Subject: Quick-disconnect plugs for server cooling

We build liquid-cooled server racks, and our technicians take servers out while the coolant loop is running. We need the male half of a hand-operated quick disconnect: a flat-faced plug, size UQD02, that shuts itself when the hose comes off. It stays screwed into the manifold. We expect to buy 50,000 a year and want to pay about €6 each.

It must fit our UQD02 sockets. Their 6.71 mm bore takes a nose of 6.65 ±0.025 mm, 11 mm long, then a ramp at 35° to the axis up to an 11 mm collar that ends 14.8 mm behind the tip. The latch drops into a groove with a 6.7 mm root, 15.4 to 18.5 mm behind the tip, and needs metal of at least 24 HRC. The socket's fixed 3.63 mm stem enters a mouth of 3.73 ±0.025 mm, 3 mm long at most, and goes 7.1 mm in. With no pressure in the loop, the two halves may push back with 62 N together, the plug with no more than 15 N of that.

The manifold has G 1/8 ports to ISO 1179-1, with 15 mm spot faces and 8 mm of depth. Fitters use a 1/2 inch spanner and tighten to 9 N m. They must be able to renew the port's seal. The plug may stand 32 mm above the port at most.

The coolant is water or 25% propylene glycol, at 0 to 70 °C and up to 10.3 bar; nothing may burst at 20.7 bar. At 2.1 l/min the coupled pair may lose 0.3 bar. Each uncoupling may spill 0.05 ml at most. No rust or flakes may reach our cold plates.

Our maker is a small turned-parts shop. Its lathes take bar up to 16 mm, and it can't weld.

**Design reasoning**

**What pulls, pushes and twists**

The socket fixes the outside of the nose, so the real work lies in the valve, the port joint and the way the valve gets in.

Three loads matter. Pressure acts on the socket's 6.71 mm bore: 35.4 mm² × 1.03 MPa = 36 N. With the 62 N from the two halves, the latch pulls on the collar with about 100 N. Tightening to 9 N m at a friction factor of 0.2 stretches the stud with 9 / (0.2 × 0.00973) = 4.6 kN. Shut, the valve holds pressure over the 3.73 mm mouth, or 11 N. The stud's tightening governs strength.

**One body, loaded from the stud end**

The valve is wider than the mouth, so it must go in from behind. A body screwed together in the middle would make that easy. But a joint between the spanner's hexagon and the port thread would carry the full 9 N m, and perhaps undo when the plug is unscrewed. Wherever it lay, it would need another thread and seal, which the €6 aim speaks against. I make the body in one piece and load everything through the stud.

Something must then close the stud's end behind the spring. A screwed plug needs a second thread and a lock. A circlip needs a groove where only 0.58 mm of wall is left between the 7.4 mm recess and the thread's root. A lip 0.35 mm thick, turned on the stud's end and rolled 45° over a loose washer, needs neither. The washer is the spring seat. In use, the lip carries only the spring.

**A flat face that seals and opens**

The seal could sit in the mouth or on the moving poppet. In the mouth, its groove would have to be cut inside a 3.73 mm hole. On the poppet it is an open outside groove, so it goes there: a 2.3 × 0.8 mm O-ring on a 2.48 mm root. The mouth leaves it 0.625 mm of height. Stretched, the cord is about 0.78 mm thick, so it is squeezed 20%.

A 45° shoulder behind the poppet's head meets a matching stop in the body and sets the face flush with the tip, which leaves little room for coolant to spill from. The mouth is straight for about 2 mm, then opens at 15° to lead the O-ring back in. The corner between them is rounded to R1. As the valve opens, the socket's stem follows the poppet and fills the mouth to 0.05 mm a side, which throttles the flow while the O-ring slips out.

The poppet's tail slides in a 5.2 mm chamber with 0.05 mm of play on the diameter. Its guide is 8 mm long and starts 6.4 mm behind the face. Tilt and play move the face 0.065 mm sideways at most, and the head has 0.075 mm a side, so the head clears the mouth by a nominal 0.01 mm, but only if chamber and mouth run true to each other. The model doesn't yet limit that run-out, nor the sizes of chamber and guide; these must be set, and the head made smaller to suit.

**Room for 2.1 litres a minute**

Coolant passes round the poppet's head, through two windows into its hollow tail, through the spring and out through the seat. The tightest ring in the plug lies between the O-ring and the chamber, at about 8 mm². There 2.1 l/min runs at 4.2 m/s, a velocity head of 0.09 bar. The tail and the seat have 3.6 mm bores, 10.2 mm² each.

A wider chamber would lower the loss, but the latch groove's 6.7 mm root leaves only 0.75 mm of wall round it, and I keep that for knocks on the nose. The 100 N alone loads it to just 7 MPa. The thinnest pressure wall, 0.675 mm in the nose at the reamer's run-out, sees 2.07 × 2.65 / 0.675 = 8 MPa at 20.7 bar.

**A spring for the 15 N limit**

The spring has 0.6 mm stainless wire, 4.9 mm outside and 13 active coils, which gives about 1.1 N/mm. It is 24.3 mm long free and 19.2 mm fitted, so it pushes with 5.6 N shut and 13.4 N at 7.1 mm. Whether that shuts the valve against the O-ring's drag, without pressure, has to be worked out and tested. It goes solid at about 9.6 mm of travel. The socket's stem ends the normal stroke, so I leave out a rear stop, which would narrow the chamber.

**Sealing on the spot face**

The parallel thread only clamps. A 9 × 1.5 mm O-ring seals on the port, held from outside by metal that also takes the clamping. Cutting that recess into the body would mean reaching past the thread, through a gap under 1 mm a side, and undercutting a bead. A separate retaining ring turns easily, so the O-ring sits inside one.

The ring is 2.3 mm high, and the body's pilot fills 1.1 mm of it. The remaining 1.2 mm squeezes the cord by 20%, and then metal meets metal. The O-ring snaps behind a bead in the ring, and a fitter can pull it off over the thread.

The neck above the thread is 8.3 mm across with the 5.2 mm chamber inside, or 32.9 mm². The 4.6 kN gives 141 MPa. Even if all 9 N m twisted it, adding 95 MPa of shear, the combined stress would be 217 MPa.

**Metal that suits latch, lip and coolant**

Plated brass cuts faster, but plating can flake and brass is softer than the latch wants. The body is 304 stainless, ordered strain-hardened to at least 24 HRC and 500 MPa yield. Free-cutting 303 would be cheaper to turn, but its sulphides make a rolled lip likely to crack. The spring seat and the retaining ring aren't bent, so they are 303, the ring from cold-drawn bar. The poppet is 316. Both seals are bought EPDM, which suits water and glycol.

**Turning it from bar**

At 50,000 a year, bar turning suits the shop and needs no moulds.

- **Body:** 15 mm round bar, two chuckings. Hexagon bar of 12.7 mm couldn't give the 14.1 mm round skirt that bears on the ring, so the flats are milled. Nose and mouth are cut in one chucking. The chamber is reamed from behind into a run-out groove.
- **Poppet:** outside in one chucking, tail drilled in a second, both windows milled in one cut.
- **Spring seat:** one chucking, with a chamfer on each side so it can't go in wrongly.
- **Retaining ring:** the bore and the skirt face together, the port face in a second chucking.

All are passivated.

**Putting it together**

1. Grease the small O-ring with silicone, since mineral grease swells EPDM, and slide it onto the poppet.
2. Put the poppet in from the stud end, face first, then the spring.
3. Hold the seat on its step and roll the lip.
4. Press on the retaining ring and snap in the port seal.
5. Stroke the valve and leak test it.

**Check against the brief**

- **Socket fit:** met on size. Nose 6.65 ±0.025 mm, mouth 3.73 mm with +0.018/0, straight for about 2 mm; collar and groove as given. Hardness is to be tested on each bar lot.
- **Push-back:** not yet shown for the plug. It has a nominal 13.4 N of 15 N at full stroke, but a usual 10% spring tolerance makes that 14.7 N, before length errors. The spring's order must cap its load at a length of 12.1 mm, far enough below 15 N to cover those errors. The pair's 62 N is to be tested.
- **Port:** met. The ring is 14.3 mm across on a 15 mm spot face, the stud reaches 6.7 of 8 mm down, and the plug stands 28.5 of 32 mm high. The seal can be renewed.
- **Spanner and 9 N m:** met, at 217 MPa against 500 MPa yield. Twice the torque would bring the neck to about 430 MPa, so little is left beyond that.
- **Pressure:** the metal walls are met at 20.7 bar; tightness is to be tested.
- **Temperature:** to be tested on the seals, at both ends.
- **0.3 bar loss, 0.05 ml spill:** to be tested with the socket.
- **No rust or flakes:** no plating anywhere, but 303 resists corrosion less well than 304. To be tested by soaking; if the spring seat stains, it must be 316.
- **Shop:** met for the turned parts, with 15 mm bar and no welding. The spring has to come from a spring maker.
- **€6 and 50,000 a year:** not costed, and the shop's capacity isn't shown; both need cycle times. One body, the rolled lip and free-cutting steel for the ring and the spring seat help to keep the price down.

Some weak spots stay open. The spring is slender, close to buckling when open, and relies on the chamber, 0.15 mm away a side, where a cycling test must look for particles. A screwdriver in the mouth can drive it solid, so it is preset solid beforehand; any harder push then bears on the lip, whose strength is still to be calculated. At the tolerance limits, squeeze may fall to about 9% on the poppet, even when it sits centred, and 11% at the port; both cords need closer limits. The ring's press fit runs from 0.003 to 0.039 mm, so the loosest rings barely grip until clamped; bore and pilot must be toleranced more tightly. The two stop depths have only general tolerances, so the face may stand about 0.2 mm off flush until they get their own. The lip's outer skin stretches by about a third, so rolling needs a test on hardened bar, and a wider bend or a softened lip if it cracks.

design.py (build123d, millimetres) builds the pieces and their assembly, and ends with product, the parts list, where each made piece names the folder of its shop programs. Its other words: bodies: what moves as one, the first standing still; joins: how the copies of a body hold; joints: a tree, each at 0 in the pose drawn; holds_by: the pair that keeps a setting, or hand, or load; stops: copies that meet at the end of a range; springs: their two ends; order: each copy with the way it comes from, and how far; show: about six seconds of the product at work; stands: false if it is held, hung or bolted down; mounted: what a wall, door or bench holds; set: formed after fitting; part_of: the larger machine; yearly: how many are made in a year; spec: the ratings, loads, sizes and flows of such a product; tools: tool points with their payload; tolerances: datums, sizes and fits that matter, by piece.

FILE: design.py
"""Valved flat-face quick disconnect plug for liquid cooling: size UQD02, G 1/8 stud."""
from math import radians, sin, tan

from build123d import *


# A name that ends in _AT is a distance behind the plug's tip.

# Nose and mouth: UQD02 plug
NOSE_D, NOSE_L, RAMP_ANGLE = 6.65, 11, 35
LEAD_L, LEAD_ANGLE, TIP_R = 1.5, 10, 0.5
MOUTH_D = 3.73
MOUTH_L, STROKE = 2.2, 7.1  # the socket's stem opens the valve by STROKE

# Collar and groove for the socket's latch
COLLAR_D, COLLAR_END_AT, FLANK_D = 11, 14.8, 9.4
GROOVE_D, GROOVE_AT, GROOVE_END_AT, GROOVE_R = 6.7, 15.4, 18.5, 0.8
SHOULDER_ANGLE, SHOULDER_R = 25, 0.5

# Hexagon for a 1/2 inch spanner, and skirt
HEX_AF, HEX_D, HEX_AT, HEX_H = 12.7, 14.3, 21.2, 2.6
HEX_CHAMFER_ANGLE, HEX_ROOT_R = 15, 0.7
SKIRT_D, SKIRT_END_AT, SEAM = 14.1, 26.2, 0.2

# Stud: G 1/8 A, ISO 228-1, sealed on the spot face of an ISO 1179-1 port by an O-ring in a retaining ring
THREAD_D, THREAD_MINOR_D, PITCH = 9.728, 8.566, 0.907
STUD_END_AT, STUD_CHAMFER = 34.3, 0.6
TORQUE = 9
NECK_D, NECK_END_AT = 8.3, 29.4
RING_D, RING_H = 14.3, 2.3
RING_BORE, RING_TIGHT, RING_LEAD = 11.6, 0.03, 0.2  # pressed on the pilot; its lead-in clears the pilot's root
PILOT_LEAD_L, PILOT_LEAD_ANGLE = 0.25, 15
GLAND_D, GLAND_H, BEAD_H = 12.3, 1.2, 0.25  # the seal is squeezed 20% and fills 82%; the bead lies below its crown
PORT_SEAL_BORE, PORT_SEAL_CORD = 9, 1.5

# Valve
CHAMBER_D, CHAMBER_LEAD, PASSAGE_D = 5.2, 0.2, 3.6
ENTRY_D, ENTRY_ANGLE, ENTRY_R = 4.3, 15, 1  # leads the poppet's seal into the mouth
RELIEF_D, RELIEF_END_AT = 5.3, 4.8  # run-out for the chamber's reamer
HEAD_PLAY = 0.15  # the head stays clear of the mouth: only guide and seal touch
POPPET_L, TRAVEL = 14.5, 8  # TRAVEL is the stroke and its overtravel
SEAL_BORE, SEAL_CORD = 2.3, 0.8
SEAL_GROOVE_D, SEAL_GROOVE_W, SEAL_GROOVE_AT = 2.48, 1.1, 0.6  # the mouth squeezes the stretched seal by 20%
WINDOW_W, WINDOW_L = 3.2, 4
STRUT_D, GUIDE_AT = 5, 6.4  # the struts stand back from the guide, so no window's edge rubs
SPRING_D, WIRE, COILS, SPRING_FREE = 4.9, 0.6, 13, 24.3
SEAT_L, SEAT_CHAMFER = 1.2, 0.3
LIP_D, LIP_BEND_AT = 8.1, 34.6  # the band at the stud's end is a lip, rolled over the spring seat
LIP_WALL, LIP_H = 0.35, 0.85  # as turned

PLAY = 0.05  # sliding fits, on the diameter
BREAK, ROOT_R, CORNER_R = 0.1, 0.15, 0.4  # broken edges, small and large inside corners
NOSE_TOL, GLAND_TOL, SEAL_RA = 0.025, 0.03, 0.8  # UQD02 nose, each face that sets the port seal's squeeze, and seal faces

RAMP_END_AT = NOSE_L + (COLLAR_D - NOSE_D) / 2 / tan(radians(RAMP_ANGLE))
HEX_END_AT = HEX_AT + HEX_H
SHOULDER_AT = GROOVE_END_AT + (COLLAR_D - GROOVE_D) / 2 * tan(radians(SHOULDER_ANGLE))
PILOT_D = RING_BORE + RING_TIGHT
PORT_AT = SKIRT_END_AT + RING_H
NECK_AT = PORT_AT - GLAND_H
THREAD_AT = NECK_END_AT + (THREAD_D - NECK_D) / 2
STUD_END_D = THREAD_D - 2 * STUD_CHAMFER
ENTRY_END_AT = MOUTH_L + (ENTRY_D - MOUTH_D) / 2 / tan(radians(ENTRY_ANGLE))
SEAT_BORE = LIP_D - 2 * LIP_WALL
HEAD_D, GUIDE_D, SEAT_D = MOUTH_D - HEAD_PLAY, CHAMBER_D - PLAY, SEAT_BORE - PLAY
SEAL_GROOVE_END_AT = SEAL_GROOVE_AT + SEAL_GROOVE_W
WINDOW_AT = MOUTH_L + WINDOW_L / 2
SEAT_FACE_D = SEAT_D - 2 * SEAT_CHAMFER
SEAT_END_AT = LIP_BEND_AT + (SEAT_BORE - SEAT_FACE_D) / 2
SEAT_AT = SEAT_END_AT - SEAT_L
SPRING_L = SEAT_AT - POPPET_L
LIP_TIP = LIP_WALL * sin(radians(45))
LENGTH = SEAT_END_AT + LIP_TIP


def stop_at(d):
    """How far behind the tip the valve's 45 degree stop has the diameter d."""
    return ENTRY_END_AT + (d - ENTRY_D) / 2


def half_section(*corners):
    """A half section to revolve about Z, from (diameter, depth) or (diameter, depth, corner radius)."""
    with BuildSketch() as section:
        Polygon(*[(d / 2, -depth) for d, depth, *_ in corners], align=None)
        for d, depth, *radius in corners:
            if radius:
                fillet(section.vertices().sort_by_distance((d / 2, -depth))[0], *radius)
    return Plane.XZ * section.sketch


def make_body(rolled=True):
    """The body with its lip rolled over the spring seat, or as turned, with the lip still standing."""
    with BuildPart() as body:
        revolve(half_section(
            (0, 0),
            (NOSE_D - 2 * LEAD_L * tan(radians(LEAD_ANGLE)), 0, TIP_R),  # lead-in for the socket's seal
            (NOSE_D, LEAD_L),
            (NOSE_D, NOSE_L, CORNER_R),
            (COLLAR_D, RAMP_END_AT),  # collar
            (COLLAR_D, COLLAR_END_AT),
            (FLANK_D, GROOVE_AT),
            (GROOVE_D, GROOVE_AT, GROOVE_R),  # locking groove
            (GROOVE_D, GROOVE_END_AT, GROOVE_R),
            (COLLAR_D, SHOULDER_AT, SHOULDER_R),
            (COLLAR_D, HEX_AT, HEX_ROOT_R),
            (HEX_AF, HEX_AT),  # blank of the hexagon
            (HEX_D, HEX_AT + (HEX_D - HEX_AF) / 2 * tan(radians(HEX_CHAMFER_ANGLE))),
            (HEX_D, HEX_END_AT - (HEX_D - SKIRT_D) / 2),
            (SKIRT_D, HEX_END_AT),  # skirt
            (SKIRT_D, SKIRT_END_AT - SEAM),
            (SKIRT_D - 2 * SEAM, SKIRT_END_AT),
            (PILOT_D, SKIRT_END_AT, ROOT_R),  # pilot for the retaining ring
            (PILOT_D, NECK_AT - PILOT_LEAD_L),
            (PILOT_D - 2 * PILOT_LEAD_L * tan(radians(PILOT_LEAD_ANGLE)), NECK_AT),
            (NECK_D, NECK_AT, CORNER_R),  # neck for the port seal, and thread relief
            (NECK_D, NECK_END_AT, CORNER_R),
            (THREAD_D, THREAD_AT),  # G 1/8 A
            (THREAD_D, STUD_END_AT - STUD_CHAMFER),
            (STUD_END_D, STUD_END_AT),
            (0, STUD_END_AT)), Axis.Z)
        with BuildSketch(Plane.XY.offset(-HEX_AT)):  # spanner flats
            Circle(HEX_D)
            RegularPolygon(HEX_AF / 2, 6, major_radius=False, mode=Mode.SUBTRACT)
        extrude(amount=-HEX_H, mode=Mode.SUBTRACT)
        revolve(half_section(
            (0, 0),
            (MOUTH_D + 2 * BREAK, 0),  # mouth
            (MOUTH_D, BREAK),
            (MOUTH_D, MOUTH_L, ENTRY_R),  # entry for the seal
            (ENTRY_D, ENTRY_END_AT, CORNER_R),  # stop
            (RELIEF_D, stop_at(RELIEF_D)),
            (RELIEF_D, RELIEF_END_AT),
            (CHAMBER_D, RELIEF_END_AT),  # one plain chamber guides poppet and spring
            (CHAMBER_D, SEAT_AT - CHAMBER_LEAD),
            (CHAMBER_D + 2 * CHAMBER_LEAD, SEAT_AT),  # step for the spring seat
            (SEAT_BORE, SEAT_AT, ROOT_R),
            (SEAT_BORE, STUD_END_AT),
            (0, STUD_END_AT)), Axis.Z, mode=Mode.SUBTRACT)
        if rolled:  # bent 45 degrees onto the seat's chamfer
            lip = [(LIP_D, LIP_BEND_AT + LIP_WALL * tan(radians(45 / 2)), 2 * LIP_WALL), (SEAT_FACE_D + 2 * LIP_TIP, LENGTH),
                   (SEAT_FACE_D, SEAT_END_AT), (SEAT_BORE, LIP_BEND_AT, LIP_WALL)]
        else:
            lip = [(LIP_D, STUD_END_AT + LIP_H), (SEAT_BORE, STUD_END_AT + LIP_H)]
        revolve(half_section((SEAT_BORE, STUD_END_AT - ROOT_R), (STUD_END_D, STUD_END_AT), (LIP_D, STUD_END_AT, ROOT_R), *lip), Axis.Z)
    return body.part


def make_poppet():
    with BuildPart() as poppet:
        revolve(half_section(
            (0, 0),
            (HEAD_D, 0, BREAK),
            (HEAD_D, SEAL_GROOVE_AT, BREAK),  # O-ring groove with rounded lips
            (SEAL_GROOVE_D, SEAL_GROOVE_AT, BREAK),
            (SEAL_GROOVE_D, SEAL_GROOVE_END_AT, BREAK),
            (HEAD_D, SEAL_GROOVE_END_AT, BREAK),
            (HEAD_D, stop_at(HEAD_D), CORNER_R),  # stop, struts and guide
            (STRUT_D, stop_at(STRUT_D)),
            (STRUT_D, GUIDE_AT - BREAK),
            (GUIDE_D, GUIDE_AT),
            (GUIDE_D, POPPET_L - BREAK),
            (GUIDE_D - 2 * BREAK, POPPET_L),
            (0, POPPET_L)), Axis.Z)
        with Locations(Plane.XY.offset(-POPPET_L).reverse()):  # hollow tail
            Hole(PASSAGE_D / 2, POPPET_L - WINDOW_AT)
        with BuildSketch(Plane.XZ):  # two windows between two struts
            with Locations((0, -WINDOW_AT)):
                SlotOverall(WINDOW_L, WINDOW_W, rotation=90)
        extrude(amount=GUIDE_D, both=True, mode=Mode.SUBTRACT)
    return poppet.part


def make_spring_seat():  # the same either way up
    with BuildPart() as seat:
        revolve(half_section(
            (PASSAGE_D, 0),
            (SEAT_FACE_D, 0),
            (SEAT_D, SEAT_CHAMFER, LIP_WALL),  # one chamfer clears the step's corner, the other lies under the lip
            (SEAT_D, SEAT_L - SEAT_CHAMFER, LIP_WALL),
            (SEAT_FACE_D, SEAT_L),
            (PASSAGE_D, SEAT_L)), Axis.Z)
    return seat.part


def make_retaining_ring():
    flank = (GLAND_D - RING_BORE) / 2
    with BuildPart() as ring:
        with BuildSketch():
            Circle(RING_D / 2)
        extrude(amount=-RING_H)
        chamfer(ring.edges().filter_by(GeomType.CIRCLE), BREAK)
        revolve(half_section(  # seat on the pilot, gland, and the bead behind which the port seal snaps
            (0, 0),
            (RING_BORE + 2 * RING_LEAD, 0),
            (RING_BORE, RING_LEAD),
            (RING_BORE, RING_H - GLAND_H - PILOT_LEAD_L),
            (GLAND_D, RING_H - GLAND_H - PILOT_LEAD_L + flank, CORNER_R),
            (GLAND_D, RING_H - BEAD_H - flank, CORNER_R),
            (RING_BORE, RING_H - BEAD_H),
            (RING_BORE, RING_H - BREAK),
            (RING_BORE + 2 * BREAK, RING_H),
            (0, RING_H)), Axis.Z, mode=Mode.SUBTRACT)
    return ring.part


def make_spring():
    with BuildPart() as spring:
        with BuildSketch():
            Circle(SPRING_D / 2)
            Circle(SPRING_D / 2 - WIRE, mode=Mode.SUBTRACT)
        extrude(amount=SPRING_L)
    return spring.part


def make_o_ring(bore, cord):  # at its free size
    with BuildPart() as o_ring:
        Torus((bore + cord) / 2, cord / 2)
    return o_ring.part


def behind_tip(depth):
    return (0, 0, LENGTH - depth)


if __name__ == "__main__":
    assembly = Compound(children=[
        Location(behind_tip(0)) * make_body(),  # Body-1
        Location(behind_tip(0)) * make_poppet(),  # Poppet-1
        Location(behind_tip(SEAL_GROOVE_AT + SEAL_GROOVE_W / 2)) * make_o_ring(SEAL_BORE, SEAL_CORD),  # Poppet seal-1
        Location(behind_tip(SEAT_AT)) * make_spring(),  # Spring-1
        Location(behind_tip(SEAT_AT)) * make_spring_seat(),  # Spring seat-1
        Location(behind_tip(SKIRT_END_AT)) * make_retaining_ring(),  # Retaining ring-1
        Location(behind_tip(NECK_AT + PORT_SEAL_CORD / 2)) * make_o_ring(PORT_SEAL_BORE, PORT_SEAL_CORD),  # Port seal-1
    ])

PRESSURE, UP, DOWN = 10.3, [0, 0, 1], [0, 0, -1]
product = {
    "name": "Quick disconnect plug UQD02, G 1/8",
    "yearly": 50000,
    "pieces": {
        "Body": {"folder": "body", "material": "stainless steel 304", "finish": "stainless steel", "set": True,
                 "threads": [{"male": True, "d": THREAD_D, "pitch": PITCH, "from": [0, 0, -STUD_END_AT], "to": [0, 0, -THREAD_AT]}]},
        "Poppet": {"folder": "poppet", "material": "stainless steel 316", "finish": "stainless steel"},
        "Spring": {"folder": "spring", "material": "stainless spring steel 301", "finish": "stainless steel"},
        "Spring seat": {"folder": "spring_seat", "material": "stainless steel 303", "finish": "stainless steel"},
        "Retaining ring": {"folder": "retaining_ring", "material": "stainless steel 303", "finish": "stainless steel"},
        "Poppet seal": {"bought": f"ORING {SEAL_BORE}x{SEAL_CORD}", "material": "rubber EPDM", "finish": "black rubber"},
        "Port seal": {"bought": f"ORING {PORT_SEAL_BORE}x{PORT_SEAL_CORD}", "material": "rubber EPDM", "finish": "black rubber"},
    },
    "bodies": {"body": ["Body-1"], "poppet": ["Poppet-1", "Poppet seal-1"]},
    "joins": [["Body-1", "Spring seat-1", "stake"],  # the lip is rolled over the seat
              ["Retaining ring-1", "Body-1", "press"],  # against the skirt; it stays on when the seal is changed
              ["Port seal-1", "Retaining ring-1", "snap"]],  # behind the bead, until the port squeezes it
    # the socket's stem opens the valve and ends its stroke, and the spring shuts it; forced past TRAVEL, the poppet stops on the solid spring
    # the poppet is also free to turn
    "joints": [{"name": "valve", "type": "slide", "on": "body", "moves": "poppet", "at": behind_tip(0), "axis": DOWN, "range": [0, TRAVEL],
                "holds_by": "load"}],
    "stops": [{"joint": "valve", "at": 0, "between": ["Poppet-1", "Body-1"]}],
    "springs": [{"copy": "Spring-1", "from": ["body", behind_tip(SEAT_AT)], "to": ["poppet", behind_tip(POPPET_L)]}],
    "order": [
        {"put": ["Body-1"]},
        {"group": "valve", "steps": [{"put": ["Poppet-1"]}, {"put": ["Poppet seal-1"], "from": UP, "travel": 4}]},
        {"put": ["@valve"], "from": DOWN, "travel": 36},
        {"put": ["Spring-1"], "from": DOWN, "travel": 21},
        {"put": ["Spring seat-1"], "from": DOWN, "travel": 4},
        {"put": ["Retaining ring-1"], "from": DOWN, "travel": 10},
        {"put": ["Port seal-1"], "from": DOWN, "travel": 10},
    ],
    "show": [{"move": {"valve": STROKE}, "seconds": 2}, {"move": {"valve": 0}, "seconds": 1},
             {"move": {"valve": STROKE}, "seconds": 2}, {"move": {"valve": 0}, "seconds": 1}],
    "stands": False,
    "mounted": ["Body-1"],
    "part_of": "coolant manifold",
    "tolerances": {
        "Body": {"features": [
            {"at": [NOSE_D / 2, 0, -NOSE_L / 2], "size": [-NOSE_TOL, NOSE_TOL], "ra": SEAL_RA},  # UQD02 nose
            {"at": [MOUTH_D / 2, 0, -MOUTH_L / 2], "size": "H8", "ra": SEAL_RA},  # UQD02 mouth
            {"at": [PILOT_D / 2, 0, -(SKIRT_END_AT + NECK_AT) / 2], "size": "js7"},  # pilot for the retaining ring
            {"at": [(PORT_SEAL_BORE + PORT_SEAL_CORD) / 2, 0, -NECK_AT], "place": GLAND_TOL, "ra": SEAL_RA}]},  # the port seal's face
        "Poppet": {"features": [
            {"at": [SEAL_GROOVE_D / 2, 0, -SEAL_GROOVE_AT - SEAL_GROOVE_W / 2], "size": "js9", "ra": SEAL_RA}]},  # root of the O-ring groove
        "Retaining ring": {"features": [
            {"at": [RING_BORE / 2, 0, -2 * RING_LEAD], "size": "H7"},  # press seat
            {"at": [(RING_BORE + RING_D) / 4, 0, -RING_H], "place": GLAND_TOL}]},  # the face on the port
    },
    "spec": {
        "size": [HEX_D, HEX_D, round(LENGTH, 1)],
        "grams": 16,
        "mates": [["Body-1", "UQD02 plug"], ["Body-1", "G1/8"]],
        "tightening_newton_metres": TORQUE,
        "swap": {"pull": UP, "grip": "Body-1", "tools": True},  # unscrewed with a spanner, branch drained; a hose's socket just pulls off
        "loop": {"of": "PG25", "lpm": 2.1, "bar": PRESSURE},
        "flows": [{"of": "PG25", "bar": PRESSURE, "in": behind_tip(LENGTH - 0.5), "out": behind_tip(0.3),
                   "open": {"valve": STROKE}, "shut": {"valve": 0}, "bore": 3.2}],
        "loads": [{"in": "Body-1", "bar": PRESSURE},
                  # both valve springs and the pressure pull on the latch flank, all round it
                  {"on": "Body-1", "newtons": 100, "way": UP, "at": [FLANK_D / 2, 0, LENGTH - GROOVE_AT]}],
    },
}
